We sell laboratory automation from a catalogue to analytical laboratories that still prepare their samples by hand before chromatography.
They ask for a dual-head sample preparation gantry: two independent heads, with the stations for their work below them.

1. We expect to sell 200 a year. It is a premium product; reliable unattended work matters more than the lowest cost.
2. Each head carries 0.5 kg, and both reach every vial rack. No finger may be trapped between the heads.
3. Travel is at least 950 mm along the bench, shared, 225 mm forward and 375 mm vertically, since some customers stand the gantry on an analyser and inject below it. A move of 800 mm along the bench takes under 1.5 s.
4. Racks have the ANSI/SLAS footprint, 127.76 x 85.48 mm. There is room for at least 80 vials of 20 mL or 250 of 2 mL.
5. Vials measure 11.6 x 32, 22.5 x 46 and 22.5 x 75.5 mm, with magnetic steel caps of 11 and 18 mm. The heads also carry them between stations.
6. The tools are a 100 uL syringe with an 85 mm needle, a 2.5 mL gas syringe with a 65 mm needle, kept at up to 150 C, and a fibre holder. Each head changes its tool unattended.
7. Stations: mixing at 1,800 rpm, heating to 200 C while shaking at 650 rpm, washing, and barcode reading. Customers rearrange them along the gantry with a hand tool.
8. Outer surfaces stay within the touch limits of EN 61010-1 in a room of 40 C.
9. Supply is 36 V DC, 200 W.
10. It fits a space 1,500 mm wide, 900 mm deep and 850 mm high, with all its travel, and weighs at most 40 kg.
11. It stands free on a bench, without fixing, wherever the heads are.
12. The operator's stop cuts motor power even if the electronics hang, and a guard switch can be wired in.

The designer's answer:

**Two heads that share one bench**

The racks set the reach. Three racks deep, with a pitch of 87.7 mm, put the outermost 2 mL vials 243 mm apart from front to back, so I give Y 255 mm. X gets 1,090 mm and Z 420 mm.

Two short beams, one for each head, would avoid collisions, but then neither head could reach the other's racks. I put both heads on one beam, 1,205 mm long. The needles stay 200 mm apart, which leaves about 80 mm between the towers, so no finger is caught there. Each head then has 890 mm of the 1,090.

For Y, a fixed arm with a tower running along it would hang over the racks all day, in the way of loading. I let the whole arm slide through its carriage, so that at home the towers stand over the rearmost racks only. The price is an arm that stands out behind the beam.

I allow 6.6 kg for a complete head, of which tower and slide are 4 kg. At full reach these hang 0.33 m before the front rail: 4 x 9.81 x 0.33 = 13 N m. One narrow rail would take that as pure tilt. With a 15 mm rail in front and a 12 mm rail 51 mm behind it, the rear block is pulled up by 250 N, little for a block rated in kilonewtons. The beam's lower part is a closed box, which resists the twist and carries the cables. Its underside is a dovetail, so every station hangs on hooked blocks, each drawn tight by one M4 screw, wherever the customer wants it.

**One drive, six times**

A ball screw loses on X. A 16 mm screw, 1.15 m long between supports, whirls near 1,200 rpm, and 800 mm/s at 10 mm lead needs 4,800. I use a fixed toothed belt, and each head climbs along it with its own motor; both heads share the X belt.

The same drive serves X, Y and Z: a flat 0.12 N m servo motor, a 16:48 belt stage and a 20-tooth pulley. With 90% efficiency the pulley gets 0.12 x 3 x 0.9 = 0.32 N m.

- X, 3 mm pitch: 34 N, so 34 / 6.6 = 5 m/s2. An 800 mm move at 800 mm/s takes about 1.2 s.
- Y: the same 34 N for 5.2 kg, at 250 mm/s.
- Z, 2 mm pitch: 51 N, against 21 N for 2.1 kg of slide and payload.

The belt is drawn to 100 N. At Z's peak force one strand rises to 181 N, so the two load the pulley with up to 281 N. Since it runs between two bearings 22 mm apart, neither carries more than about 170 N. On the shared X belt, two heads that pull the same way can make it about 210 N. That the 9 mm belts bear such pulls isn't shown: the makers' ratings have to be checked, above all for the 2 mm pitch, and wider belts taken if they fall short.

Z would fall without power, so its motor has a 0.2 N m brake: 0.2 x 3 / 0.0064 m = 94 N at the belt.

Plunger and needle guide each have a 22 mm motor on a screw of 2 mm lead, which gives 0.045 x 0.45 x 2 pi / 0.002 = 64 N. The gas syringe's 8.5 mm piston needs 28 N at 5 bar.

**Picking up a vial, and letting it go**

Gripper fingers have no room: 22.5 mm vials stand at 25 mm pitch, and 11.6 mm vials at 13.5. So I lift them by their steel caps, with a ring magnet behind the 0.5 mm floor of the needle guide's foot. Over the guide's last 8 mm the magnet stays behind on its own rod and the foot pushes the vial off, straight down, in racks, mixer and oven.

The same foot keeps the needle straight. A 0.6 mm needle, 85 mm long, buckles at about 3.4 N, which a septum can exceed. The foot therefore rests on the cap, and a second guide higher up follows the needle and collapses on a light spring as the tool comes down.

Tools are drawn in by a magnet and locked by a sprung 10 degree wedge, which takes up play and holds without power. Parked tools lie sunk between the fingers of an arm, each on two pins.

**A 200 C block behind a wall that may be touched**

The oven's aluminium block stands on three mica spacers, 10 mm high, in aerogel blanket: 5 mm at the sides, 10 in front and below, 20 behind and above. Thin stainless screws hold it, because plain steel would carry three times the heat. I estimate that 16 W reach wall and floor, which shed about 0.6 W/K, so they settle some 27 K above the room. The heaters give 60 W.

A motor for the lid would be one more drive beside the heat. Instead a pusher under each tower slides the lid open by a pin as the arm draws back, and a spring of about 15 N shuts it. The Y drive has 34 N. A raised head lifts its pusher clear.

Mixer and oven run on 1.5 mm eccentrics with brass counterweights.

**What 200 a year asks of the shapes**

Beam, arms and towers with their long covers, the legs and the tray posts are 6063 extrusions: long, constant sections in which one die gives dovetail, screw ports and cable channels. Rail seats are extruded 0.5 mm proud and milled. The 1,200 drive housings and most other compact pieces are milled from 6061; a casting would need the same bearing seats milled anyway. The 1,200 racks are moulded in polypropylene and the tower caps in ABS, with 1.2 degrees of draft. Arm caps, board covers and terminal shells are printed in PA12, without tools. Rails, motors, belts, bearings, lead screws, syringes and heaters are bought.

**Wiring, assembly and service**

Each carriage and each slide has its own drive board, so only supply and bus, a thin gas tube and one valve lead cross the heads' axes. The flex circuits roll at a radius of 7.4 mm or more. The Stop key has a core of its own to the motor supply's switch, past both controllers; a broken core stops the machine too. A second contact takes a guard switch.

Main board, rails and carriages go on the beam first, then belt, cover and end caps; then legs, terminal, arms and towers; the stations, built on the bench, come last. A station comes off again when its jaws are loosened.

**Against the brief**

- Payload: the Z force above is enough, but the belt's strength has to be shown. Both heads reach every rack.
- Finger gap: met in work, with about 80 mm between the towers and 114 mm between the carriages behind the beam. A stop post out there would close to 0.5 mm. So it stands inside the beam's cover, 63 mm behind a slot 12 mm high, and stays 25 mm short of the other carriage. Only a runaway head, or one that coasts after its motor power is cut, can close that gap; the towers then still keep 55 mm, but a thin finger deep in the slot is at risk. So the slot needs a strip that keeps fingers out and lets the carriages pass, which isn't in the model yet.
- Travel: met, 1,090 x 255 x 420 mm. At the bottom the 85 mm needle's tip is 137 mm below the feet, to inject there. The 800 mm move is worked out at 1.2 s, to be tested.
- Capacity: met, 90 vials of 20 mL or 324 of 2 mL with six racks of one kind; five for the larger vials and one for 2 mL are supplied.
- Carrying vials: to be tested. In the 2 mL rack the foot, 20 mm wide, also touches the neighbouring caps; if it lifts them, foot and magnet have to shrink. For caps from the oven the magnet has to be samarium-cobalt, which isn't specified yet.
- Unattended tool change: provided for both heads, and to be tested. Head 2's needle stops at 345 mm left of centre, so the parked tools stand at 340, between the left leg and the trays; outside that leg, at 452, only head 1 would reach them. One of the three places stays free, where a head sets its tool down before it takes another.
- Stations: all provided, and moved with a hex key. The drives are set for 2,000 and 750 rpm; balance, 200 C in the oven and 150 C in the gas syringe are to be tested. Only head 2 reaches the barcode reader and the oven's right-hand vials.
- Touch limits: 40 + 27 = 67 C on the oven's wall, against 80 C for coated metal; an estimate, to be tested. The oven's lid and the cover of the heated syringe tool aren't worked out. Both have to be measured at full heat, and insulated better if they pass their limits. A sign on the oven's front warns of the hot block when the lid is open.
- Supply: met, limited to 5.5 A, or 198 W. All drives and heaters together would draw more, so the controller has to stagger them.
- Space: met, 1,340 wide with the terminal, 760 deep over the arm's whole travel, 770 high.
- Mass: met by estimate, 31 kg.
- Free standing: met along the bench by estimate, but not front to back; to be tested with both arms out. Stopping one head with the X drive's 54 N peak, its centre of mass about 0.44 m up, gives 24 N m, and both together 48. With the right leg 192 mm right of centre, beside the wash station, both heads at the far right would leave 2 N m of righting moment with full racks and none with empty ones. So that leg stands at 427 mm, between oven and barcode reader. The 235 mm add 31 x 9.81 x 0.235 = 71 N m, and about 65 remain with empty racks; with both heads at the far left it is about 70. Front to back, towers and slides at full reach hang 0.16 m before the front foot pads: 2 x 4 x 9.81 x 0.16 = 13 N m. Stopping both arms with 54 N each adds about 48. Against that the other 23 kg would need their centre 0.27 m behind those pads, which is behind the beam, so the rear pads lift. The feet have to reach further forward, or the controller has to brake Y, and start it back, more gently. On an analyser, where the leg stands further in, both feet are screwed down.
- Stop and guard switch: provided; to be tested with a hung controller.
- Cost: not worked out.
- Reliable unattended work: not shown; belts, flex circuits and tool locks need an endurance run.

Three more weak spots. The terminal is screwed to its holder and can't be taken in the hand. The Z brake acts through the stage belt, so a broken belt drops the slide. It has to move to the countershaft, where the same hold takes 0.2 x 3 = 0.6 N m, with a sensor there that shuts it when the belt breaks: at work the brake is open, and the motor's encoder doesn't see the slide fall. The larger brake adds mass to the slide and needs room in the tower, and the drop before it bites has to be tested. If the Z belt itself breaks, neither brake holds, so the slide also needs a catch on its rail. And a runaway head at 800 mm/s carries 2.1 J, which is much for a 3 mm buffer. So the controller has to lower a head's speed limit towards the ends of its travel and towards the other head: from 800 mm/s the drive's 54 N stop 6.6 kg in 39 mm. A drive board that fails can still run its head into the buffer. So can the Stop key or a loss of supply: X has no brake, and without motor power a moving head coasts. How far it coasts, and what the buffer then takes, has to be tested. Stopping 2.1 J within 3 mm takes 700 N on average, so X needs longer buffers. A relay that shorts its motors when power goes would slow a coasting head, but not one that a failed board drives.

The model that follows doesn't have the brake on the countershaft and its sensor yet. It can't be released before they and the other open points above are worked out and the two hot covers keep their limits.

design.py (build123d, millimetres) builds the pieces and their assembly, and ends with product, the parts list, where each made piece names the folder of its shop programs. Part 1 of 6:

FILE: design.py
import math
from collections import defaultdict
from contextlib import contextmanager

from build123d import *


# ---------------------------------------------------------------- Sizes
# Threads and screws (ISO 261, ISO 273)
PITCH = {2: 0.4, 2.5: 0.45, 3: 0.5, 4: 0.7, 5: 0.8}
TAP_DRILL = {2: 1.6, 2.5: 2.05, 3: 2.5, 4: 3.3, 5: 4.2}
CLEARANCE = {2: 2.4, 2.5: 2.9, 3: 3.4, 4: 4.5, 5: 5.5}
CAP_HEAD = {2: 3.8, 2.5: 4.5, 3: 5.5, 4: 7, 5: 8.5}
COUNTERBORE = {2: 4.4, 3: 6.2, 4: 7.6, 5: 9.5}
SUNK_HEAD = 2.24  # x the thread, ISO 10642
PORT_BOSS = 7.4  # round an M4 screw port in an extrusion
LEAD_IN = 0.3
PRESS = 0.02
DRAFT, SHUT_OFF = 1.2, 3.5  # degrees; the second where one half of a mould shuts on the other
EDGE_BREAK = 0.3  # milled on the edges that a hand meets

# Axes
X_STROKE, Y_STROKE, Z_STROKE, PLUNGER_STROKE = 1090, 255, 420, 70
GUIDE_STROKE, STRIP_STROKE, LOCK_STROKE = 79, 8, 2
HEAD_GAP = 200  # least distance between the two needles: no finger is pinched between the towers
HEAD_X = (-310, 52)
Y_OUT, Z_DOWN, GUIDE_UP = 25, 131, 39

# Beam: y from its front face, z from its underside
BEAM_LENGTH, BEAM_DEPTH, BEAM_HEIGHT, BEAM_Z = 1205, 92, 90, 234
END_CAP, END_WALL, SKIN = 16.5, 3, 1.8
BEAM_END = BEAM_LENGTH / 2 - END_CAP
SHELF, FRONT_PAD = 25, 7
DOVETAIL, DOVETAIL_DEPTH, DOVETAIL_SLOPE = (11, 69), 3.5, 0.6
LOW_PORTS, TOP_PORTS = [(7, 10), (85, 10)], [(7, 83), (85, 83)]
CARRIAGE_SLOT = (39, 51)
X_RAIL_Y, X_TRACK_Y, X_RAIL_LENGTH = 24, 75, 1178
SEAT_STOCK, BACK_WALL = 0.5, 3.5  # the rails' seats are extruded so much proud, and milled
MAIN_BOARD, MAIN_BOARD_AT, MAIN_COVER = (160, 44), (-400, 10.5), (166, 50, 21)  # on the beam's back, with its sockets looking down
MAIN_BOARD_HOLES = [(x, y) for x in (-75, 0, 75) for y in (-17, -5)]
MAIN_SOCKETS_X, PEG_Y, LAN_X, LAN_PEG_Y = (-61, -36, -13, 39, 51), 16.8, 18, 10.35  # terminal, park station, bus, interlock, supply
SOCKET_PEGS = [(-5.35, 5.35), (-3.85, 3.85), (0,), (0,), (0,)]  # Micro-Fit 3.0: 1 x 6, 1 x 5, 2 x 3, 2 x 1 and 2 x 2 ways, so that no plug fits another's socket
SOCKET_WINDOWS = [*zip(MAIN_SOCKETS_X, (24, 22, 16)), (LAN_X, 19), (MAIN_SOCKETS_X[-1] - 5, 24)]  # place and width
LOOP_HOLES, X_LANES, CABLE_INLET, CABLE_INLET_AT = [(-100, 42.3), (100, 58.3)], (45.6, 56), (20, 6), (-295, 18)
LAMP_Z, BUFFER = 19, (8, 3)
GROMMET_HOLE, CLIP_BASE, CLIP_RISE, CLIP_SCREW = 12, 2, 2.6, -7.5  # a cable clip holds its cables so far off its seat
FLEX_HOLE = 18  # its grommet passes the 14 wide tail of a flex circuit

# Miniature profile guides, MGN series: rail height, height over the block, block width and length,
# holes across and along, thread, depth of the rail's counterbores, pitch of the rail screws, depth of the block's threads.
# Of the rails' catalogue holes, only those that take a screw are drawn
GUIDES = {7: (4.8, 8, 17, 22.5, 12, 8, 2, 2.3, 45, 2.5), 12: (8, 13, 27, 35, 20, 15, 3, 4.5, 100, 3.5), 15: (10, 16, 32, 42, 25, 20, 3, 4.5, 120, 4)}

# Belt drive, the same on X, Y and Z: x along the fixed belt, y from its back, z from the housing's foot
SHAFT_AT, MOTOR_AT, SHAFT_D, COUNTERSHAFT_D, FLAT_DEPTH = (0, 26.1), (41.7, 23.2), 4, 5, 0.5
IDLER_D, IDLER_HEIGHT, IDLER_BORE, IDLER_COLLAR = 20, 13, 8, 10  # on two 688 bearings
IDLERS_AT = [(x, IDLER_D / 2) for x in (-13.5, 13.5)]
DRIVE_SCREWS = [(-19, 38.5), (24.5, 1.5)]
STAGE_ROOM, MOTOR_SEAT, IDLER_SEAT, DRIVE_SCREW_SEAT, SHAFT_TOP = 10, 13, 17, 10.5, 35.5
HOUSING_LEFT, HOUSING_FRONT, COLUMN_RIGHT, COLUMN_Y, COLUMN_FILLET = -24, -3, -14.5, (21.5, 32), 4
HOUSING_ARM, HOUSING_EYE = (30, 34), 19  # the column's arm holds the upper bearing, so the pulley runs between the two
MOTOR_D, MOTOR_LENGTH, MOTOR_PILOT, MOTOR_TURN = 40, 24, 12, 150
MOTOR_HOLES = [(11 * math.cos(math.radians(a)), 11 * math.sin(math.radians(a))) for a in (60, 180, 300)]
BRAKE_HOLES, BRAKE_HEIGHT = [(0, -14), (0, 14)], 12
STAGE_TEETH, STAGE_PITCH, STAGE_BELT_Z = (16, 48), 2, (1.5, 7.5)
PULLEY_TEETH, XY_PITCH, Z_PITCH, PULLEY_SCREW_Z, PULLEY_HUB = 20, 3, 2, 16, (12, 5)  # hub: diameter and length
BELT_W, BELT_MID, BELT_LINE = 9, 24, 8.4  # line: from the wall to the back of the X and Z belts
BELT_BACK = {XY_PITCH: 1.2, Z_PITCH: 0.63}  # an HTD 3M and a 2GT belt without their teeth; with them they are 2.4 and 1.38 thick
MOTOR_TRAVEL = (-0.5, 1.5)  # toward the countershaft: the motor slides in to take the stage's belt, and out to tension it
CLAMP_PLATE, CLAMP_HOLES, BELT_SQUEEZE = (12, 22, 2), [(6, -7.2), (6, 7.2)], 0.1
BELT_TEETH = {XY_PITCH: (2, 1.2, 2), Z_PITCH: (1.2, 0.8, 1)}  # width and depth of the grooves that take their teeth, and the cutter
ANCHOR, ANCHOR_HOLES, ANCHOR_SEAT, ANCHOR_WINGS = (32, 10), [(19, 0), (27.5, 0)], 3.5, 4.8
TENSIONER, TENSIONER_SLOTS, TENSIONER_TRAVEL, OVERHANG = (34, 11.5), [(18, -8), (28, -8)], 2.5, 9  # length and reach beside the belt; it stands so far over its profile's end
JACK_LUG, JACK_AT = (7, 4.7), (0, -2.3)  # width and depth
DRIVE_BEARING, SCREW_BEARING = (5, 13, 4, 15), (4, 9, 4, 10.3)  # F695 and F684: bore, outside, width, flange
SEAT_FIT, INNER_RING = 0.01, 1.6  # a bearing's seat is so much under its size, its inner ring so much over its bore
DRIVE_BOARD, BOARD_T, SPACER = (80, 44), 1.6, 3
DRIVE_BOARD_HOLES = [(x, y) for x in (-36, 36) for y in (-18, 18)]
MODULE_BOARD_HOLES, MODULE_BOARD_Y = [(x, y) for x in (-36, 22) for y in (-18, 18)], 30  # as large as a drive board
MODULE_SOCKETS, MODULE_PEG_X = (-8, 8), 34.8  # bus in and out, Micro-Fit 3.0 of 2 x 3 ways

# Carriage, saddle and arm: x from the arm's left face, y and z as on the beam, with the arm at home
NEEDLE = (44, -58)
CARRIAGE_X = (NEEDLE[0] - 43, NEEDLE[0] + 43)
CARRIAGE_Z, CARRIAGE_FRONT, UPRIGHT_Y, UPRIGHT_TOP = (SHELF + GUIDES[15][1], 49), 7.5, (94, 110), 91.5
X_BLOCKS = [(NEEDLE[0] + x, X_RAIL_Y) for x in (-22, 22)]
X_TRACK_BLOCK = (NEEDLE[0], X_TRACK_Y)
X_DRIVE = (CARRIAGE_X[0] - HOUSING_LEFT, FRONT_PAD + BELT_LINE, CARRIAGE_Z[1])
CARRIAGE_BOARD_AT, BOARD_COVER, BOARD_COVER_DROP = (NEEDLE[0], 69), (86, 56, 18), 3  # the cover reaches down round the flex circuits' bends
BUFFER_AT, CABLE_GROOVE, X_MOTOR_WAY = (58, sum(CARRIAGE_Z) / 2), (70, 12, 4), (70, 70)  # groove: place, width, depth
CARRIAGE_CLIPS_X = (83, 52)  # head 1's loop comes from the right and is clipped in the groove, head 2's from the left
ARM_WIDTH, ARM_Z, ARM_Y, ARM_SKIN, ARM_CAP = 85, (96, 152), (-6, 389), 1.6, 4
ARM_SLOT, SPINE_X = (34, 68), (2, 12)
ARM_PORTS, ARM_COVER_PORT = [(7, 104), (7, 144)], (80.5, 147.5)
SADDLE_Y, SADDLE_TOP, SADDLE_RIB = (18, UPRIGHT_Y[1]), 106, (SPINE_X[1] + GUIDES[12][1], 30)
SADDLE_SCREWS, SADDLE_SEAT = [(42, 102), (60, 102)], 100.5
SADDLE_DOWELS, SADDLE_DOWEL_DEPTH = [(x, 102) for x in (15, 73)], 8.5  # they square the arm to the beam
ARM_CABLE_WAY, Y_LOOP_X, Y_CLIP_Z, TROUGH_RIB = (64, 6), 75.5, 120, 1.6
CABLE_POST_AT, CABLE_POST = (Y_LOOP_X, 96), (10, 30)
Y_RAIL_Z, Y_RAIL_Y, Y_BLOCKS_Y = 122, (15, 367), (35.5, 92.5)
Y_DRIVE = (37.5, 66, SADDLE_TOP)
Y_ANCHOR_LENGTH, Y_ANCHOR_ENDS, Y_ANCHOR_SLOTS, Y_ANCHOR_SCREW = 20, (ARM_Y[0], 388), [(16, -9), (16, 9)], 23

# Tower, in the arm's coordinates
TOWER_Z, TOWER_TOP, TOWER_STEP = (-10, 513), 536, 529
TOWER_FRONT, TOWER_REAR, TOWER_MAIN, TOWER_WIDTH = -106, 28, 81, 116
STRIP_FRONT, BOX_LEFT, WALL_Y = -94, 84, (-12, ARM_Y[0])
TOWER_CREASE = [(-2.4, -11), (-4, -13)]  # the step that runs down the left side
WINDOW_REAR, WINDOW_RIGHT, WINDOW_TOP = -34, 68, 230
SHIELD_LEFT, SHIELD_FRONT, SHIELD_T, SHIELD_BEND = 1.2, -104, 2, 3
SHIELD_Y, SHIELD_RIGHT, SHIELD_Z = -7, 78.5, (-9, 236)
SHIELD_SCREWS, TOWER_POST_FRONT = [(-13, z) for z in (5, 80, 200)], -20
CAP_WALL, CAP_FILLET, CAP_CORNER = 1.9, 1, 2  # the cap's inside radii, under its top and upright
TOWER_COVER_SCREWS, TOWER_CAP_SCREWS = [(108, z) for z in (180, 335, 490)], [(x, 507) for x in (20, 60)]
Z_RAIL_X, Z_RAIL_Z, Z_STOP, Z_STOP_SEAT = 58, (4, 504), (24, 8, 11), 5
Z_BELT_ENDS, Z_LOOP_X, Z_LOOP_WALL, TOWER_CABLE_WAY_Z = (TOWER_Z[0], TOWER_Z[1] + OVERHANG), 38, 2.5, 315
VALVE, VALVE_AT, VALVE_HOLES, Z_CLIPS_Z = (15, 30, 10), (38, 195), [(0, -8), (0, 8)], (280, 290)  # clips: on the tower, on the slide
PUSHER_T, PUSHER_DROP, PUSHER_TRAVEL, PUSHER_LEG, PUSHER_SPAN = 1.5, 5.5, 6, 11, (12.5, 82)
PUSHER_STUD, PUSHER_STUDS, PUSHER_LIFTER = (4, 2), [(18, 10), (76.5, 10), (18, 195)], (-26, 16)  # the lifter is a screw's head on the slide's back

# Z slide: from the needle's axis and the tool's top face but for the cover
SLIDE_Z = 69
SLIDE_BACK = WALL_Y[0] - GUIDES[12][1] - NEEDLE[1]
SLIDE_FACE, SLIDE_X, SLIDE_LENGTH = SLIDE_BACK - 6, (-34, 29), 311
Z_BLOCKS_Z, SLIDE_LUG = (242, 286), (34.5, (230, 292))  # the lug carries the drive's front foot: its edge and its span
Z_DRIVE = (BOX_LEFT - BELT_LINE - NEEDLE[0], SLIDE_FACE, 251)
SLIDE_COVER_X, SLIDE_COVER_Y, SLIDE_COVER_TOP, SLIDE_COVER_T, SLIDE_COVER_BEND = (-37, 24), (-38, 20), 176, 0.8, 3
SOCKET_X, SOCKET_HEIGHT, SOCKET_FRONT = (-33, 20), 14, SLIDE_COVER_Y[0] + SLIDE_COVER_T
SOCKET_SCREWS, BRACKET_SCREWS = [(-12, 7), (14, 7)], [(-27, 155), (14, 155)]
BEARING_ARM, MOTOR_ARM = (138, 145), (166, 170)
SLIDE_COVER_SCREWS = [(x, z) for x in (-11.5, 14) for z in (7, sum(BEARING_ARM) / 2)]
SCREW_Y, SCREW_D, SCREW_LEAD, SCREW_Z = -20, 6, 2, (27, 153)
SMALL_RAIL_Z, SMALL_MOTOR_HOLES, NUT_HOLES = (32.5, 141), [(0, -8.5), (0, 8.5)], [(0, -7.5), (0, 7.5)]
CATCHER_T, CATCHER_FLANGE, CATCHER_BLOCK_Z, CATCHER_BORE = 11, 4, 20, 8
LATCH_D, LATCH_AT, LATCH_Y, LATCH_FLOOR, LATCH_STROKE = 4, (3.9, 4), (-5, 21), -14, 3.2
LATCH_WAIST, LATCH_WAIST_D, LATCH_SCREW = (0.5, 5.7), 1.6, (4.4, 1.5)
RAMP_Z, RAMP_FACE, RAMP_RISE, RAMP_ANGLE, RAMP_SCREWS = (19, 31.7), 17, 3.3, 28, [(-12, 24), (14, 24)]
LOCK_BOSS, SOLENOID_X, SOLENOID_WIDTH = ((-30, -14.5), (-19.5, -8.5), 23), (-14, 19), 14
BOLT_D, BOLT_CHAMFER, WEDGE_ANGLE, WEDGE_LENGTH, WEDGE_GRIP = 3, 0.4, 10, 2.5, 1.3  # the wedge locks at any grip from 0.4 to 2.2
PIN_D, PIN_NECK_D, PIN_COLLAR, PIN_SPIGOT = 8, 3.6, (10, 6), (6, 8)  # collar and spigot: diameter and length
GAS_SEAL, GAS_BORE, GAS_TUBE, NIPPLE_LENGTH, NIPPLE_STEM = (2.5, 1.5), 5, 0.8, 6, 4  # O-ring: bore and cord
NIPPLE_GROOVE_D, NIPPLE_GROOVE_Z = 2.6, (-4.4, -2.3)
COUPLING_Z, COUPLING_SCREWS = (146, 162), (4, 12.5)
BOLT_AT, SOLENOID_HOLES, BRACKET_WAY, CONTACTS_WAY = (-14, 18.5), [(10, -18), (16, -10)], (15, 4), (-9, -25.5)
BOARD_BRACKET, SLIDE_BOARD_AT, BOARD_BRACKET_SCREWS, GAS_PORT = (20, 3, 4), (-1, 267), [(-22, 240), (-22, 294)], (15.5, 10)  # bracket: foot, upright's and foot's thickness

# Syringe tool: from the needle's axis and its top face
TOOL_X, TOOL_Y, TOOL_PLATE = (-31, 20), (-30, 26), 10
TOOL_BAR_RIGHT, TOOL_HALF, TOOL_SHELF, JACKET_BOTTOM = -15, 18, (-58, -54), -68  # an open tool ends with its shelf, the headspace tool with its jacket
GUIDE_ROD_AT, STAY_ROD_AT, COUPLING_PIN_AT, TOOL_MAGNET_AT = (-23, 0), (-23, 11), (-23, -14), (12, 19)
ROD_D, BUTTON_TOP, STAY_ROD_TOP, STAY_ROD_THIN, CLIP_GROOVE = 6, 38, 3.5 - STRIP_STROKE, 4, (5, 0.75)  # groove of a DIN 6799 clip 5
NECK_D, NECK_Z, TOOL_DOWELS = 3.6, (BUTTON_TOP - 6.2, BUTTON_TOP - 2.1), [(-15, 22.5), (-18, -25.5)]
TOOL_DOWEL_HOLE, TOOL_DOWEL_CONE, PIN_NOSE = 3.2, 5, (1, 3)  # nose: its tip and its length
ROD_PLAY, STAY_ROD_END = 0.04, -157  # rods and pin are ground or turned so much under their reamed bores
FOOT_BLOCK_Z, UPPER_GUIDE_Z, FOOT_RING = (-153, -146), (-124, -121), (20, 8)
GUIDE_CONE = (12, 3, 10)  # base, tip, length
GUIDE_SPRING_POCKET, GUIDE_SPRING_TOP = 5.5, UPPER_GUIDE_Z[0] + 1  # the spring's seat is sunk in the upper guide
NEEDLE_HOLE, GUIDE_FUNNEL, HOLDER_FUNNEL = 1.2, (9, 12), (7.8, 60)  # the upper guide's funnel: mouth and depth; the magnet holder's: mouth and angle
FOOT_SPIGOT, FOOT_FLOOR, FOOT_HOLE, RING_MAGNET, HOLDER_ARM, HOLDER_BORE = 14.5, 0.5, 3, (6, 12, 2), 2, (8.5, 6)
CONTACTS_X, CONTACTS_Y = (-13, 17), (-28, -18)
NUT_D, NUT_HEIGHT, NUT_THREAD, NUT_BORE, FLANGE_Z = 28, 12, 16, 11.8, (-8, -6)
BARREL_D, BARREL_BORE, BARREL_FLOOR, SIDE_PORT_Z, HUB = 8, 1.7, -62, -13.5, (5.5, 2.6)  # hub: at the barrel and at the needle
HEADSPACE_D, HEADSPACE_BORE, DRAW = 11.5, 8.5, 44  # 2.5 mL; drawn further, the piston passes the side port, and purge gas flows through the needle
SYRINGES = {"Long syringe": (-58, -66, 85), "Syringe": (-66, -77, 65), "Fibre holder": (-88.6, -97, 54)}  # end of the barrel, end of the hub, needle
HEAD_SYRINGES = ("Long syringe", "Syringe")  # for liquids, for headspace
JACKET_X, JACKET_HALF, JACKET_TOP, JACKET_GAP = (-10, 13), 12.5, -17, 2
JACKET_SCREW, JACKET_HEATER, HEATER_WAY = (8, 8), (8, -8), (8, -20.3)
JACKET_COVER_X, JACKET_COVER_WALL, JACKET_COVER_SCREWS, JACKET_COVER_SEAT = (-14.8, 18.5), 1.8, [(15.6, -14.8), (-11.8, 14.8)], -3
MAGNET = (6, 3)

# Modules: x from their middle, y and z as on the beam
LEGS_X, TRAYS_X, PARK_X, VORTEX_X, WASH_X, AGITATOR_X, READER_X = (-389, 427), (-208, -38), -337, 109, 236, 333, 478  # both heads reach the parked tools
CLAMP_WIDTH, CLAMP_HEIGHT, CLAMP_Y, CLAMP_SCREWS_Y, CLAMP_SEAT, JAW_SCREW_Z = 26, 16, (10, 76), (30, 60), -5, -7.5
POST_Y = (11, 73)
FOOT_Y, FOOT_Z, FOOT_WIDTH, FOOT_PAD = (-160, 135), (3, 15), 28, (25, 3)
FOOT_SCREWS = [(0, -120), (0, 95)]  # M5 from below, to fix the legs on an analyser or a base plate
TRAY_Z, TRAY_FLOOR, TRAY_WIDTH, TRAY_Y, RACKS_Y = (-150, -134), -146, 136, (-317.5, -47), [-181 + 87.7 * k for k in (1, 0, -1)]
RACK, RACK_CORNER, POCKET_PLAY, POCKET_CORNER = (127.76, 85.48), 8, 0.3, 2.2  # ANSI/SLAS 1-2004 microplate footprint; the pockets take its corners of R1.58 and more
TRAY_PIN, TRAY_PIN_DEPTH, INDEX_X, INDEX_SLOT = (-45, -314.6), 11, 27, (7, 1.7, 22)  # the pin locates a large rack; the slot marks the front of a small one
GATE_RELIEF = (25, 4, 1.2)  # diameter, height and depth of an undercut that clears the stub of a rack's gate, either way round
RACK_15, RACK_54 = (5, 3, 25, 27.5, 23.2, 24, 22), (9, 6, 13.5, 13.5, 12, 28, 14)  # columns, rows, pitches, bore, height, depth
VIALS = {2: (11.6, 32, 11), 10: (22.5, 46, 18), 20: (22.5, 75.5, 18)}  # diameter, height, cap
CAP_TOP, PIERCE = 1, 30
REAR_ROWS = (NEEDLE[1] - 25, NEEDLE[1])  # the mixer's and the oven's vials, as far back as the needle reaches
PARK_CLAMPS, PARK_BLOCK_Y, PARK_SHELF, PARK_TIP = 20, (8, 80), (-73, -60), -332
PARK_SLOTS, PARK_RIB, PARK_FINGERS = [(-3, y) for y in (-65, -170, -275)], (27, 35), -26
PARK_SCREWS, PARK_TEACH, PARK_WAY = [(x, -65) for x in (-20, 20)], (8, -319), (12, 26)
PARK_TOP, PARK_PLAY = -53, 2.5  # a tool's plate lies sunk between the fingers, on their ledges
VORTEX_CLAMPS, VORTEX_HALF, VORTEX_FRONT, VORTEX_COLUMN_Y = 22, 37, -110, (8, 76)
VORTEX_BASE_Z, VORTEX_RIM, VORTEX_DECK_Z, VORTEX_AXIS = (-184, -147), 8, (-60, -54), (0, -62)
VORTEX_SOCKETS = [(x, y, millilitres) for y, sizes in zip(REAR_ROWS, ((20, 20), (10, 2))) for x, millilitres in zip((-13, 14), sizes)]
VORTEX_CAPS, SHAKER_TOP, SOCKET_PLAY, SOCKET_LEAD_IN, SLEEVE_SPIGOT = -53.5, -119, 0.5, 0.8, (12, 8)  # the caps stand in the deck's holes, and just above it
SLEEVES = {10: (26.4, -84), 2: (16, -72)}  # outside and top of the sleeves for the shorter vials
INLAY, INLAY_T, INLAY_SCREWS = ((-31.5, 31.5), (-106, -35.5), 4), 2, [(x, y) for x in (-27, 27) for y in (-101.5, -40)]
SHAKER_T, SHAKER_BOSS, SHAKER_SCREWS = 4, (23, 7), [(0, -95), (-22, -38), (22, -38)]
DECK_BLOCK_FRONT, DECK_BLOCK_Z, VORTEX_DECK_SCREWS = -26, (-70, VORTEX_DECK_Z[0]), [(-18, -10), (18, -10)]
DECK_BLOCK_SCREWS, DECK_BLOCK_SEAT = [(x, sum(DECK_BLOCK_Z) / 2) for x in (-28, 28)], -7
THROW, SHAKER_GAP, SHAKER_BEARING, STAY_PIN = 1.5, 7, (10, 19, 5), 45  # 61800 bearing
SHAFT_END, ECCENTRIC_HUB, ECCENTRIC_SCREW_Z = 9, 15, 3  # height over the deck, diameter, height over the deck
VORTEX_JOURNAL, OVEN_JOURNAL, JOURNAL_END = SHAKER_BEARING[0] + 0.01, SHAKER_BEARING[0] - 0.02, SHAKER_GAP + SHAKER_BEARING[2]
WEIGHT_EDGE, VORTEX_WEIGHT, OVEN_WEIGHT = 3, 22, 41.5  # radii of the counterweights, which match the shaken masses on their throw
WASH_TOP, WASH_FLOOR, WASH_VIALS_Y = -76, -103, [-58 - 27.5 * k for k in range(5)]
AGITATOR_CLAMPS, AGITATOR_HALF, CHEEK_T, AGITATOR_Y, AGITATOR_BASE_Z = 36, 56, 7, (-113, 75), (-185, -157)
OVEN_HALF, OVEN_Y, OVEN_FLOOR_T, OVEN_TOP, OVEN_AXIS = 46.5, (-109, 21), 8, -46, (0, -44)
OVEN_PORTS = [(x, y) for x in (-37, 37) for y in (-102, 14)]
OVEN_SIDE_SCREWS_Y, RISER_D = (-90, -32), 22.8
OVEN_VIALS = [(x, y) for y in REAR_ROWS for x in (-25, 0, 25)]
OVEN_BLOCK, OVEN_BLOCK_TOP, OVEN_GAP, OVEN_VIAL_FLOOR = ((-39, 39), (-97, -35), 14), -66.5, 10, -123
LINER_SIDE, LINER_FRONT, LINER_BACK, LINER_TOP, LINER_CORNER = 5, 10, 20, 20, 19  # the insulation's thicknesses round the block, and its outer radius
LINER_WINDOW, LINER_SLIT, OVEN_SPACER = 13, 2.5, (3.2, 8)  # the window's edge from the vials' middles; a lead's slit; bore and outside
OVEN_HEATERS, OVEN_SENSOR = [(-12.5, -42), (12.5, -42)], (25, -41)
OVEN_BLOCK_SCREWS, OVEN_PADS = [(12.5, -91), (-25, -41), (25, -41)], [(side * x, y) for x, y in ((34, -88), (36, -10)) for side in (-1, 1)]
OVEN_SKIRT, OVEN_STUDS, STUD, STUD_WAY = 4, [(-20, -96), (31, 4)], (5, 20), 10  # the studs hold the oven on its pads
STUD_WASHER, STUD_SPRING = (16, 1.5), (8, 0.7)  # outside and thickness; outside and wire
AGITATOR_WAY, OVEN_WAY = (31, 48), (22, -75)
AGITATOR_FEET, SMALL_FOOT = [(x, y) for x in (-53.5, 53.5) for y in (-108.5, 70.5)], (6, 3)
CHEEK_SCREWS_Y, CHEEK_WEB, BRIDGE_T, DECK_T = (-10, 50), 3, 8, 6
LID_REAR, LID_T, LID_RIB, LID_STROKE, LID_PIN_Y, LID_PIN, LID_PIN_FLATS = 75, 2, (10, 3.5), 95, -96, (8, 26), (7, 13)  # flats: across and long
LID_SPRING_Y, LID_SPRING_D, LID_SPRING_WIRE, DECK_REAR = (-41, 68), 10, 0.9, 63
POST_D, POST_NECK_D, POST_NECK, POST_REACH = 6, 4, (6, 12), 11.5
READER_BOTTOM, READER_HEAD_Y, READER_HEAD_TOP, READER_TUBE = -130, (-195, -132), -23, (22, 18, 12)
READER_LID_Z, READER_LID_SCREWS, READER_WINDOW, READER_WAY = (-108, -30), [(0, -103), (0, -35)], (-81, -42), (60, -55)
BEZEL, BEZEL_SCREWS = (16, (0, -81.5), (0, -45.5)), [(0, -84.5), (0, -42.5)]
SIDE_PLATE, SIDE_PLATE_SCREWS = ((13, 73), (-110, -22)), [(y, z) for y in (17, 69) for z in (-104, -28)]

# Terminal: from the middle of its face
TERMINAL, TERMINAL_SPLIT, TERMINAL_AT, TERMINAL_TILT = (74, 166, 26), -10, (-686, -30, 271), 20
SCREEN, WHEEL_Y, WHEEL_D, WHEEL_DISH = ((-27, 27), (-3, 71)), -49, 36, (56, 0.8)
KEYS = [(x, y) for x in (-16, 16) for y in (-13, -26)]
TERMINAL_SCREWS, TERMINAL_BOARD, TERMINAL_BOARD_Z = [(x, y) for x in (-29, 29) for y in (-75, 76)], (66, 160), -11.6
HOLDER_T, HOLDER_X, HOLDER_BEND, HOLDER_FLANGE, HOLDER_REAR = 4, (-706, -588), 4, 36, 35
HOLDER_SCREWS, HOLDER_FLANGE_SCREWS = [(-594, 18), (-594, 28)], [(-12, -5), (12, -5)]


# ---------------------------------------------------------------- Sketches and features
PLANES = {"x": Plane.YZ, "y": Plane.XZ, "z": Plane.XY}
RIGHT, LEFT, BACK, FRONT, UP, DOWN = Vector(1, 0, 0), Vector(-1, 0, 0), Vector(0, 1, 0), Vector(0, -1, 0), Vector(0, 0, 1), Vector(0, 0, -1)
AXES = {"x": RIGHT, "y": BACK, "z": UP}


def both(half, middle=0):
    return middle - half, middle + half


def moved(points, by):
    return [(x + by[0], y + by[1]) for x, y in points]


def level(axis, at):
    return PLANES[axis].offset(-at if axis == "y" else at)


def rect(across, along, r=0):
    with BuildSketch() as sketch:
        with Locations((sum(across) / 2, sum(along) / 2)):
            size = abs(across[1] - across[0]), abs(along[1] - along[0])
            RectangleRounded(*size, r) if r else Rectangle(*size)
    return sketch.sketch


def discs(d, points=((0, 0),)):
    with BuildSketch() as sketch:
        with Locations(*points):
            Circle(d / 2)
    return sketch.sketch


def slot(width, start, end):
    with BuildSketch() as sketch:
        SlotCenterPoint(((start[0] + end[0]) / 2, (start[1] + end[1]) / 2), end, width)
    return sketch.sketch


def outline(*corners):
    """A closed outline through (x, y) corners; a third number rounds that corner."""
    points = [c[:2] for c in corners]
    area = sum(a[0] * b[1] - a[1] * b[0] for a, b in zip(points, points[1:] + points[:1]))
    with BuildSketch() as sketch:
        Polygon(*(points if area > 0 else points[::-1]), align=None)
    return rounded(sketch.sketch, *[c for c in corners if len(c) == 3])


def rounded(shape, *corners):
    """The sketch with the corner nearest to each (x, y, radius) rounded."""
    face = shape.face()
    for x, y, r in corners:
        face = face.fillet_2d(r, [face.vertices().sort_by_distance((x, y, 0))[0]])
    return Sketch([face])


def wrapped(a, ra, b, rb):
    """What a taut band encloses round the circles at a and b."""
    a, b = Vector(*a), Vector(*b)
    along = (b - a).normalized()
    spread = math.degrees(math.acos((ra - rb) / (b - a).length))
    one, other = along.rotate(Axis.Z, spread), along.rotate(Axis.Z, -spread)
    with BuildSketch() as sketch:
        with BuildLine():
            ThreePointArc(a + one * ra, a - along * ra, a + other * ra)
            Line(a + other * ra, b + other * rb)
            ThreePointArc(b + other * rb, b + along * rb, b + one * rb)
            Line(b + one * rb, a + one * ra)
        make_face()
    return sketch.sketch


def inset(shape, by, corners=Kind.INTERSECTION):
    edges = shape.face().outer_wire().offset_2d(-by, corners).edges()
    face = Face(Wire([e if e.geom_type in (GeomType.LINE, GeomType.CIRCLE) else Edge.make_three_point_arc(e @ 0, e @ 0.5, e @ 1) for e in edges]))
    return Sketch([face if face.normal_at().Z > 0 else -face])


def pad(shape, axis, span, mode=Mode.ADD):
    extrude([level(axis, min(span)) * face for face in shape.faces()], abs(span[1] - span[0]), dir=AXES[axis], mode=mode)


def cut(shape, axis, span):
    pad(shape, axis, span, Mode.SUBTRACT)


def turned(*profile, mode=Mode.ADD):
    """Revolves (radius, z) corners about z."""
    revolve(Plane.XZ * outline(*profile).face(), Axis.Z, mode=mode)


def drill(d, axis, span, points=((0, 0),)):
    cut(discs(d, points), axis, span)


def cone(d, end_d, axis, span, points=((0, 0),), mode=Mode.SUBTRACT):
    way = AXES[axis] * math.copysign(1, span[1] - span[0])
    starts = [level(axis, span[0]).from_local_coords(p) for p in points]
    add([Solid.make_cone(d / 2, end_d / 2, abs(span[1] - span[0]), Plane(start, z_dir=way)) for start in starts], mode=mode)


def beyond(span, by):
    return span[1], span[1] + math.copysign(by, span[1] - span[0])


def tap(m, axis, span, points=((0, 0),), blind=True):
    """A tapped hole from its mouth; a blind one is drilled three pitches further."""
    drill(m, axis, span, points)
    if blind:
        drill(TAP_DRILL[m], axis, beyond(span, 3 * PITCH[m]), points)


def clear(m, axis, span, points=((0, 0),), seat=None):
    """A screw's clearance hole from the head's side, counterbored down to the seat."""
    drill(CLEARANCE[m], axis, span, points)
    if seat is not None:
        drill(COUNTERBORE[m], axis, (span[0], seat), points)


def sink(m, axis, span, points=((0, 0),)):
    """A countersunk clearance hole from the head's side."""
    clear(m, axis, span, points)
    depth = (SUNK_HEAD * m - CLEARANCE[m]) / 2
    cone(SUNK_HEAD * m, CLEARANCE[m], axis, (span[0], span[0] + math.copysign(depth, span[1] - span[0])), points)


def ream(d, axis, span, points=((0, 0),)):
    """A fitted bore with a lead-in at its mouth."""
    drill(d, axis, span, points)
    cone(d + 2 * LEAD_IN, d, axis, (span[0], span[0] + math.copysign(LEAD_IN, span[1] - span[0])), points)


def ports(shape, points):
    """An extruded section with M4 screw ports."""
    return shape + discs(PORT_BOSS, points) - discs(TAP_DRILL[4], points)


def tap_ends(axis, span, points, depth=14):
    for end, way in zip(span, (1, -1)):
        tap(4, axis, (end, end + way * depth), points, blind=False)


def rail_holes(size, span):
    pitch = GUIDES[size][8]
    count = int((span[1] - span[0] - 8) // pitch) + 1
    return [sum(span) / 2 + (k - (count - 1) / 2) * pitch for k in range(count)]


def block_holes(size, centres, along_first=True):
    across, along = GUIDES[size][4:6]
    a, b = (along, across) if along_first else (across, along)
    return [(x + i * a / 2, y + j * b / 2) for x, y in centres for i in (-1, 1) for j in (-1, 1)]


def grid(columns, rows, across, along):
    return [((i - (columns - 1) / 2) * across, (j - (rows - 1) / 2) * along) for j in range(rows) for i in range(columns)]


# ---------------------------------------------------------------- Beam
X_SPAN = both(X_RAIL_LENGTH / 2)
X_BELT_ENDS = (END_WALL + 0.5 - BEAM_LENGTH / 2, BEAM_END + OVERHANG)
X_BELT_Z = X_DRIVE[2] + BELT_MID
CAP_BUFFER_SEAT = X_STROKE / 2 + CARRIAGE_X[1] - NEEDLE[0] + BUFFER[1] + 0.5
X_TRACK_SEAT = CARRIAGE_Z[0] - GUIDES[12][1]
X_SHOULDER = X_RAIL_Y - 7.5  # the rail is pushed against it
X_CLIPS = [(x + 32 * way, y, way) for (x, _), y, way in zip(LOOP_HOLES, X_LANES, (1, -1))]
X_ANCHOR_SCREWS = moved(ANCHOR_HOLES, (X_BELT_ENDS[0], X_BELT_Z)) + [(X_BELT_ENDS[1] - x, X_BELT_Z + z) for x, z in TENSIONER_SLOTS]


def beam_section(stock=0):
    """A closed box that carries the cables, with two rail seats on it and a dovetail under it; stock: what the die leaves on the seats."""
    front, rear = DOVETAIL
    lean, wall, top, back = DOVETAIL_DEPTH * DOVETAIL_SLOPE, 2.5, X_BELT_Z + ANCHOR[1] / 2, BEAM_DEPTH - BACK_WALL
    section = outline(
        (2, 0), (4, 0), (4, DOVETAIL_DEPTH), (front + lean, DOVETAIL_DEPTH), (front + DOVETAIL_SLOPE, 1), (front + DOVETAIL_SLOPE, 0),
        (rear - DOVETAIL_SLOPE, 0), (rear - DOVETAIL_SLOPE, 1), (rear - lean, DOVETAIL_DEPTH), (78, DOVETAIL_DEPTH), (78, 0), (BEAM_DEPTH, 0, 2),
        (BEAM_DEPTH, CARRIAGE_SLOT[0]), (BEAM_DEPTH - 2, CARRIAGE_SLOT[0]), (BEAM_DEPTH - 2, SHELF + 6), (back, SHELF + 5), (back, SHELF, 1),
        (X_TRACK_Y + 6, SHELF), (X_TRACK_Y + 6, X_TRACK_SEAT + stock), (X_TRACK_Y - 6, X_TRACK_SEAT + stock), (X_TRACK_Y - 6, SHELF),
        (X_SHOULDER + stock, SHELF), (X_SHOULDER + stock, SHELF + 2), (X_SHOULDER - 3, SHELF + 2), (X_SHOULDER - 3, SHELF),
        (5, SHELF, 1), (5, X_BELT_Z - TENSIONER[1] - 3), (FRONT_PAD, X_BELT_Z - TENSIONER[1] - 1), (FRONT_PAD, top), (2, top))
    if stock:
        section += rect((X_SHOULDER, X_RAIL_Y + 7.5), (SHELF, SHELF + stock))
    room = outline(
        (4.5, 6), (16, 6), (16, 3, 1), (64, 3, 1), (64, 5.7), (back, 5.7), (back, SHELF - wall, 1), (X_RAIL_Y + 5, SHELF - wall, 1),
        (X_RAIL_Y + 5, SHELF - 5.5), (X_RAIL_Y - 5, SHELF - 5.5), (X_RAIL_Y - 5, SHELF - wall, 1), (4.5, SHELF - wall, 1))
    corners = rect((4, 7), (5, 10)) + rect((85, 90), (5, 13.7)) + rect((4, 10.7), (5, 10)) + rect((81.3, 85), (5, 10))
    return ports(section - room + corners, LOW_PORTS)


def inlet_slot(margin=0):
    half = (CABLE_INLET[0] - CABLE_INLET[1]) / 2
    return slot(CABLE_INLET[1] + 2 * margin, (-half, 0), (half, 0))


def make_beam():
    back = BEAM_DEPTH, BEAM_DEPTH - BACK_WALL
    with BuildPart() as beam:
        pad(beam_section(), "x", both(BEAM_END))
        tap_ends("x", both(BEAM_END), LOW_PORTS)
        tap(3, "z", (SHELF, SHELF - 5.5), [(x, X_RAIL_Y) for x in rail_holes(15, X_SPAN)], blind=False)
        tap(3, "z", (X_TRACK_SEAT, SHELF - 2.5), [(x, X_TRACK_Y) for x in rail_holes(12, X_SPAN)], blind=False)
        tap(3, "z", (SHELF, SHELF - 2.5), [(x + way * CLIP_SCREW, y) for x, y, way in X_CLIPS], blind=False)
        tap(3, "y", (FRONT_PAD, 2), X_ANCHOR_SCREWS, blind=False)
        tap(3, "y", back, moved([(x, -y) for x, y in MAIN_BOARD_HOLES], MAIN_BOARD_AT), blind=False)
        drill(FLEX_HOLE, "z", (SHELF, SHELF - 2.5), LOOP_HOLES)
        cut(Pos(*CABLE_INLET_AT) * inlet_slot(), "y", back)
    return beam.part


def beam_skin():
    return rect((0, BEAM_DEPTH), (0, BEAM_HEIGHT), 3)


def beam_cover_section():
    open_side = rect((SKIN, BEAM_DEPTH), (0, CARRIAGE_SLOT[1]))
    skin = outline((0, 0), (BEAM_DEPTH, 0), (BEAM_DEPTH, BEAM_HEIGHT, 3), (0, BEAM_HEIGHT, 3))
    webs = rect((1, 7), both(1, TOP_PORTS[0][1])) + rect((85, BEAM_DEPTH - 1), both(1, TOP_PORTS[0][1]))
    return ports(skin - inset(skin, SKIN) - open_side + webs, TOP_PORTS)


def make_beam_cover():
    with BuildPart() as cover:
        pad(beam_cover_section(), "x", both(BEAM_END))
        tap_ends("x", both(BEAM_END), TOP_PORTS)
    return cover.part


def end_cap(side):
    """Origin on the beam's end; side is -1 on the left and 1 on the right."""
    outer, floor = side * END_CAP, side * (END_CAP - END_WALL)
    room = outline((2, 16, 2.5), (12, 16, 3), (12, 10, 2.5), (80, 10, 2.5), (80, 16, 3), (90, 16, 2.5), (90, 78.3, 2.5), (80, 78.3, 3),
                   (80, 88, 2.5), (11.6, 88, 2.5), (11.6, 78.3, 3), (2, 78.3, 2.5))
    with BuildPart() as cap:
        pad(beam_skin(), "x", (0, outer))
        cut(room, "x", (0, floor))
        cut(rect((10.6, 20), (70, 88), 2.5), "x", (0, side * 9.5))  # clears the tip of the belt clamp's screw
        pad(discs(11, [BUFFER_AT]), "x", (floor, side * (CAP_BUFFER_SEAT - BEAM_END)))
        cut(rect((85, 95), CARRIAGE_SLOT), "x", (0, side * 4))
        clear(4, "x", (outer, 0), LOW_PORTS + TOP_PORTS, seat=side * 11)
        if side < 0:
            tap(4, "z", (0, 10), moved(HOLDER_SCREWS, (BEAM_END, 0)), blind=False)
        else:
            drill(3.1, "y", (0, 2), [(END_CAP / 2, LAMP_Z + 1)])
    return cap.part


def make_left_end_cap():
    return end_cap(-1)


def make_right_end_cap():
    return end_cap(1)


def bare_board(size, holes):
    with BuildPart() as board:
        pad(rect(both(size[0] / 2), both(size[1] / 2), 2), "z", (0, BOARD_T))
        drill(3.2, "z", (0, BOARD_T), holes)
    return board.part


def upright_board_holes(at):
    return moved([(y, x) for x, y in DRIVE_BOARD_HOLES], at)


def make_main_board():
    with BuildPart() as board:
        add(bare_board(MAIN_BOARD, MAIN_BOARD_HOLES))
        drill(3, "z", (0, BOARD_T), [(x + peg, PEG_Y) for x, pegs in zip(MAIN_SOCKETS_X, SOCKET_PEGS) for peg in pegs])  # pegs of the Micro-Fit 3.0 sockets
        drill(3.25, "z", (0, BOARD_T), [(x, LAN_PEG_Y) for x in both(11.43 / 2, LAN_X)])  # pegs of the RJ45 socket
    return board.part


MAIN_COVER_HOLES = [(x, y) for x, y in MAIN_BOARD_HOLES if x]


def board_shell(size, holes, boss, drop=0):
    """A cover that stands on its board by bosses; origin on the board's underside."""
    width, height, depth = size
    plan = rect(both(width / 2), both(height / 2, -drop), 3)
    with BuildPart() as shell:
        pad(plan, "z", (-SPACER, depth - SPACER))
        fillet(shell.edges().group_by(Axis.Z)[-1], 1.5)
        cut(inset(plan, 1.6), "z", (-SPACER, depth - SPACER - 1.6))
        pad(discs(boss, holes), "z", (BOARD_T, depth - SPACER - 1))
        clear(3, "z", (depth - SPACER, 0), holes, seat=BOARD_T + 2)
    return shell.part


def make_main_cover():
    width, height, depth = MAIN_COVER
    with BuildPart() as cover:
        add(board_shell(MAIN_COVER, MAIN_COVER_HOLES, 9))
        for x, wide in SOCKET_WINDOWS:
            cut(rect(both(wide / 2, x), both(3, height / 2)), "z", (BOARD_T - 0.5, depth - SPACER - 2.5))
        cut(rect(both(3, width / 2), (2, 21)), "z", (-SPACER, 12))  # way of the heads' cables
    return cover.part


def make_drive_board():
    return bare_board(DRIVE_BOARD, DRIVE_BOARD_HOLES)


def make_module_board():
    with BuildPart() as board:
        add(bare_board(DRIVE_BOARD, MODULE_BOARD_HOLES))
        drill(3, "z", (0, BOARD_T), [(MODULE_PEG_X, y) for y in MODULE_SOCKETS])
    return board.part


# ---------------------------------------------------------------- Guides
def rail_section(size, play=0):
    height = GUIDES[size][0]
    races = [(side * size / 2, 0.7 * height) for side in (-1, 1)]
    return rect(both(size / 2 + play), (0, height + play)) - discs(size / 6 - 2 * play, races)


def make_rail(size, length):
    height, thread, depth = GUIDES[size][0], GUIDES[size][6], GUIDES[size][7]
    with BuildPart() as rail:
        pad(rail_section(size), "x", both(length / 2))
        clear(thread, "z", (height, 0), [(x, 0) for x in rail_holes(size, both(length / 2))], seat=height - depth)
    return rail.part


def make_block(size):
    height, top, width, length, _, _, thread, _, _, depth = GUIDES[size]
    with BuildPart() as block:
        pad(rect(both(width / 2), (0.35 * height, top), 0.5) - rail_section(size, 0.02), "x", both(length / 2))
        drill(thread, "z", (top, top - depth), block_holes(size, [(0, 0)]))
    return block.part

# ---------------------------------------------------------------- Belt drive
def motor_slot(width, at=MOTOR_AT):
    way = (Vector(*SHAFT_AT) - Vector(*MOTOR_AT)).normalized()
    return slot(width, *[tuple(Vector(*at) + way * travel)[:2] for travel in MOTOR_TRAVEL])


def drive_housing_blank():
    """The housing before the pulley's gap is cut: both bearing seats are one bore."""
    end, (near, far), top = MOTOR_AT[0] + MOTOR_D / 2, both(MOTOR_D / 2, MOTOR_AT[1]), HOUSING_ARM[1]
    motor_holes = [(MOTOR_AT[0] + p.X, MOTOR_AT[1] + p.Y) for p in (Vector(*h).rotate(Axis.Z, MOTOR_TURN) for h in MOTOR_HOLES)]
    column = rounded(rect((HOUSING_LEFT, SHAFT_AT[0]), COLUMN_Y) + discs(HOUSING_EYE, [SHAFT_AT]), *[(SHAFT_AT[0] - HOUSING_EYE / 2, y, COLUMN_FILLET) for y in COLUMN_Y])
    front_screw = DRIVE_SCREWS[1]
    with BuildPart() as housing:
        pad(outline((HOUSING_LEFT, HOUSING_FRONT, 13), (30, HOUSING_FRONT, 3), (36, near, 10), (end, near, 19), (end, far, 19), (HOUSING_LEFT, far, 4)), "z", (0, MOTOR_SEAT))
        pad(discs(IDLER_COLLAR, IDLERS_AT), "z", (MOTOR_SEAT, IDLER_SEAT))
        pad(column, "z", (MOTOR_SEAT, top))
        cut(wrapped(SHAFT_AT, 17.5, MOTOR_AT, 18.5) + rect((34, 70), (-10, 50)) + rect((-12, 70), (36, 50)), "z", (0, STAGE_ROOM))
        ream(DRIVE_BEARING[1] - SEAT_FIT, "z", (top, STAGE_ROOM), [SHAFT_AT])
        ream(DRIVE_BEARING[1] - SEAT_FIT, "z", (STAGE_ROOM, MOTOR_SEAT), [SHAFT_AT])
        cut(motor_slot(MOTOR_PILOT + 0.1), "z", (MOTOR_SEAT, STAGE_ROOM))
        for at in motor_holes:
            cut(motor_slot(CLEARANCE[3], at), "z", (MOTOR_SEAT, STAGE_ROOM))
        tap(4, "z", (IDLER_SEAT, STAGE_ROOM - 1), IDLERS_AT[:1])
        tap(4, "z", (IDLER_SEAT, STAGE_ROOM), IDLERS_AT[1:], blind=False)
        clear(4, "z", (MOTOR_SEAT, 0), DRIVE_SCREWS, seat=DRIVE_SCREW_SEAT)
        cut(slot(COUNTERBORE[4], front_screw, (front_screw[0], 2 * HOUSING_FRONT)), "z", (DRIVE_SCREW_SEAT, MOTOR_SEAT))
    return housing.part


def make_drive_housing():
    with BuildPart() as housing:
        add(drive_housing_blank())
        cut(rect((COLUMN_RIGHT, MOTOR_AT[0]), (MOTOR_SEAT, HOUSING_ARM[0]), COLUMN_FILLET), "y", both(HOUSING_EYE / 2 + 0.5, SHAFT_AT[1]))
    return housing.part


def make_motor_stator():
    """Flat brushless motor with its encoder and socket; origin on the mounting face, the shaft points down."""
    with BuildPart() as stator:
        turned((2.1, -2), (MOTOR_PILOT / 2 - 0.32, -2), (MOTOR_PILOT / 2 - 0.02, -1.7), (MOTOR_PILOT / 2 - 0.02, 0), (MOTOR_D / 2, 0), (MOTOR_D / 2, MOTOR_LENGTH, 1),
               (2.1, MOTOR_LENGTH), (2.1, 18.2), (16.2, 18.2), (16.2, 7.8), (2.1, 7.8))
        pad(rect((19, 24), both(5)), "z", (15, 22))
        cut(rect((21, 24), both(4)), "z", (16, 21))
        drill(3, "z", (0, 6), MOTOR_HOLES)
        drill(2.5, "z", (MOTOR_LENGTH, MOTOR_LENGTH - 5), BRAKE_HOLES)
    return stator.part


def flat_of(d, play=0):
    return rect(both(d), (d / 2 - FLAT_DEPTH + play, d))


def flatted_bore(d=SHAFT_D):
    """Takes a shaft with its flat, and a film of retaining compound."""
    return discs(d + 0.04) - flat_of(d, 0.02)


def make_motor_rotor(rear=MOTOR_LENGTH - 1):
    with BuildPart() as rotor:
        turned((0, -12), (1.7, -12), (2, -11.7), (2, 8), (16, 8), (16, 18), (2, 18), (2, rear), (0, rear))
        for span in ((-12, -2.5), (rear, 20)):
            cut(flat_of(SHAFT_D), "z", span)
    return rotor.part


def make_brake_body():
    with BuildPart() as brake:
        turned((3, 0), (17, 0), (17, BRAKE_HEIGHT, 1), (3, BRAKE_HEIGHT), (3, 9.2), (11.2, 9.2), (11.2, 2.8), (3, 2.8))
        clear(2.5, "z", (BRAKE_HEIGHT, 0), BRAKE_HOLES)
    return brake.part


def make_brake_disc():
    with BuildPart() as disc:
        pad(discs(22) - flatted_bore(), "z", (3, 9))
    return disc.part


def make_ring(bore, outside, span):
    with BuildPart() as ring:
        pad(discs(outside) - discs(bore) if bore else discs(outside), "z", span)
    return ring.part


def tip_radius(teeth, pitch):
    return teeth * pitch / (2 * math.pi) - 0.127 * pitch


def toothed(teeth, pitch):
    r = tip_radius(teeth, pitch)
    return discs(2 * r) - discs(0.56 * pitch, [tuple(Vector(r - 0.1 * pitch, 0).rotate(Axis.Z, k * 360 / teeth))[:2] for k in range(teeth)])


def make_stage_pulley(teeth, d, flanged):
    """The wheel's flanges guide the belt; the pinion has none, and comes out with its motor."""
    (low, high), top = both(3.25, sum(STAGE_BELT_Z) / 2), STAGE_ROOM - 1
    with BuildPart() as pulley:
        pad(toothed(teeth, STAGE_PITCH), "z", (low, high))
        for span in ((low - 0.6, low), (high, high + 0.6)) * flanged:
            pad(discs(2 * tip_radius(teeth, STAGE_PITCH) + 3), "z", span)
        pad(discs(d + INNER_RING), "z", (high, top))
        cut(flatted_bore(d), "z", (0, top))
    return pulley.part


def make_drive_pulley(pitch):
    low, high = both(BELT_W / 2 + 0.25, BELT_MID)
    with BuildPart() as pulley:
        pad(toothed(PULLEY_TEETH, pitch), "z", (low, high))
        for span in ((low - 0.75, low), (high, high + 0.75)):
            pad(discs(21), "z", span)
        pad(discs(COUNTERSHAFT_D + INNER_RING), "z", (MOTOR_SEAT, low))
        pad(discs(PULLEY_HUB[0]), "z", both(PULLEY_HUB[1] / 2, PULLEY_SCREW_Z))
        drill(COUNTERSHAFT_D + 0.02, "z", (0, SHAFT_TOP))
        drill(3, "y", (0, PULLEY_HUB[0] / 2), [(0, PULLEY_SCREW_Z)])
    return pulley.part


def make_countershaft():
    r, top = COUNTERSHAFT_D / 2, SHAFT_TOP
    with BuildPart() as shaft:
        turned((0, 0.7), (r - LEAD_IN, 0.7), (r, 0.7 + LEAD_IN), (r, top - LEAD_IN), (r - LEAD_IN, top), (0, top))
        for span in ((0, STAGE_ROOM - 1), both(PULLEY_HUB[1] / 2, PULLEY_SCREW_Z)):
            cut(flat_of(COUNTERSHAFT_D), "z", span)
    return shaft.part


def make_stage_belt():
    small, large = (tip_radius(teeth, STAGE_PITCH) for teeth in STAGE_TEETH)
    with BuildPart() as belt:
        pad(wrapped(SHAFT_AT, large + 0.7, MOTOR_AT, small + 0.7) - wrapped(SHAFT_AT, large, MOTOR_AT, small), "z", STAGE_BELT_Z)
    return belt.part


def make_belt_bight(pitch):
    """The loop of the fixed belt that travels with the drive; the straight run is drawn on beneath it"""
    pulley, idler = Vector(*SHAFT_AT), Vector(*IDLERS_AT[1])
    rp, ri, back = tip_radius(PULLEY_TEETH, pitch) + 0.02, IDLER_D / 2 + 0.02, BELT_BACK[pitch]
    way = (idler - pulley).normalized().rotate(Axis.Z, math.degrees(math.acos((rp + back + ri) / (idler - pulley).length)))
    start, bend = Vector(0, -1).rotate(Axis.Z, -30), Vector(0, -1).rotate(Axis.Z, -50)
    with BuildPart() as bight:
        with BuildSketch(level("z", BELT_MID - BELT_W / 2)):
            with BuildLine():
                ends = []
                for on_pulley, on_idler in ((rp, ri + back), (rp + back, ri)):
                    top = pulley + Vector(0, on_pulley)
                    ThreePointArc(top, pulley + (way + Vector(0, 1)).normalized() * on_pulley, pulley + way * on_pulley)
                    Line(pulley + way * on_pulley, idler - way * on_idler)
                    ThreePointArc(idler - way * on_idler, idler + bend * on_idler, idler + start * on_idler)
                    ends.append((top, idler + start * on_idler))
                for a, b in zip(*ends):
                    Line(a, b)
            make_face()
            mirror(about=Plane.YZ)
        extrude(amount=BELT_W)
    return bight.part


def clamped_teeth(pitch):
    """How far from a belt's end its clamped teeth lie."""
    return [(k + 0.5) * pitch for k in range(CLAMP_PLATE[0] // pitch)]


def make_fixed_belt(length, pitch):
    """Along x from its middle, with its back at y = 0; only the teeth in its two clamps are drawn"""
    (width, depth, _), back = BELT_TEETH[pitch], BELT_BACK[pitch]
    with BuildPart() as belt:
        pad(rect(both(length / 2), (-back, 0)), "z", both(BELT_W / 2))
        for x in (side * (length / 2 - x) for side in (-1, 1) for x in clamped_teeth(pitch)):
            pad(rect(both(width / 2 - 0.02, x), (0.05 - depth - back, -0.1), 0.4 * width), "z", both(BELT_W / 2))
    return belt.part


def make_belt_clamp():
    """Keeps a belt's teeth in its anchor's grooves; the screws pass beside the belt and draw it down on two lands."""
    length, width, thickness = CLAMP_PLATE
    with BuildPart() as plate:
        pad(rect((0, length), both(width / 2), 1), "z", (0, thickness))
        clear(3, "z", (thickness, 0), CLAMP_HOLES)
    return plate.part


def belt_bed(pitch, low, line=BELT_LINE):
    """An anchor's head: the belt lies between two lands, which end a little under its back, at the height line."""
    (length, width, _), lands = CLAMP_PLATE, line - BELT_SQUEEZE
    pad(rect((0, length), both(width / 2), 1), "z", (low, lands))
    cut(rect((0, length), both(BELT_W / 2 + 0.2)), "z", (line - BELT_BACK[pitch], lands))
    tap(3, "z", (lands, max(low, lands - 6)), CLAMP_HOLES, blind=lands - low > 6)


def grooved(blank, pitch, line=BELT_LINE):
    width, depth, cutter = BELT_TEETH[pitch]
    with BuildPart() as anchor:
        add(blank)
        for x in clamped_teeth(pitch):
            groove = slot(width, (x, -BELT_W / 2), (x, BELT_W / 2)) if width == cutter else rect(both(width / 2, x), both((BELT_W + cutter) / 2), cutter / 2)
            cut(groove, "z", (line - BELT_BACK[pitch] - depth, line))
    return anchor.part


def belt_anchor_blank(pitch):
    """Holds a belt's fixed end; x runs inward from it. Its screws stay under the belt's teeth."""
    length, width = ANCHOR
    with BuildPart() as anchor:
        pad(rect((0, length), both(width / 2), 1), "z", (0, ANCHOR_SEAT))
        pad(rect((0, CLAMP_PLATE[0]), both(width / 2), 1) + rect((1, CLAMP_PLATE[0]), both(width / 2)), "z", (ANCHOR_SEAT, ANCHOR_WINGS))
        belt_bed(pitch, ANCHOR_WINGS)
        clear(3, "z", (ANCHOR_SEAT, 0), ANCHOR_HOLES)
    return anchor.part


def make_belt_anchor():
    return grooved(belt_anchor_blank(XY_PITCH), XY_PITCH)


def make_z_belt_anchor():
    return grooved(belt_anchor_blank(Z_PITCH), Z_PITCH)


def tensioner_blank(pitch):
    """Holds a belt's other end. A jack screw in its lug bears on the profile's end and draws the belt tight; two screws beside the belt then lock it."""
    (length, reach), half, head, (lug_width, lug_depth) = TENSIONER, ANCHOR[1] / 2, CLAMP_PLATE[0], JACK_LUG
    lug, side = (0, OVERHANG - TENSIONER_TRAVEL), CLAMP_PLATE[1] / 2
    with BuildPart() as tensioner:
        pad(rect((0, length), (-reach, half), 1), "z", (0, ANCHOR_SEAT))
        pad(outline((0, half, 1), (0, -side, 1), (head, -side, 1), (head, half)), "z", (ANCHOR_SEAT, ANCHOR_WINGS))
        belt_bed(pitch, ANCHOR_WINGS)
        tap(3, "z", (ANCHOR_WINGS, 0), CLAMP_HOLES[:1], blind=False)
        pad(rect(lug, both(lug_width / 2), 0.5), "z", (-lug_depth, 0))
        tap(3, "x", lug, [JACK_AT], blind=False)
        for x, y in TENSIONER_SLOTS:
            cut(slot(CLEARANCE[3], (x - TENSIONER_TRAVEL, y), (x + TENSIONER_TRAVEL, y)), "z", (0, ANCHOR_SEAT))
    return tensioner.part


def make_belt_tensioner():
    return grooved(tensioner_blank(XY_PITCH), XY_PITCH)


def make_z_belt_tensioner():
    return grooved(tensioner_blank(Z_PITCH), Z_PITCH)


# ---------------------------------------------------------------- Carriage and arm
def carriage_section():
    front, rear = UPRIGHT_Y
    return outline((CARRIAGE_FRONT, CARRIAGE_Z[0], 1), (rear, CARRIAGE_Z[0], 1), (rear, UPRIGHT_TOP), (front, UPRIGHT_TOP), (front, CARRIAGE_Z[1], 1), (CARRIAGE_FRONT, CARRIAGE_Z[1], 1))


STOP_AT = (X_RAIL_Y, sum(CARRIAGE_Z) / 2)  # inside the beam's cover, away from fingers
X_BLOCK_SCREWS, X_BLOCK_SEAT = block_holes(15, X_BLOCKS) + block_holes(12, [X_TRACK_BLOCK]), CARRIAGE_Z[1] - 3
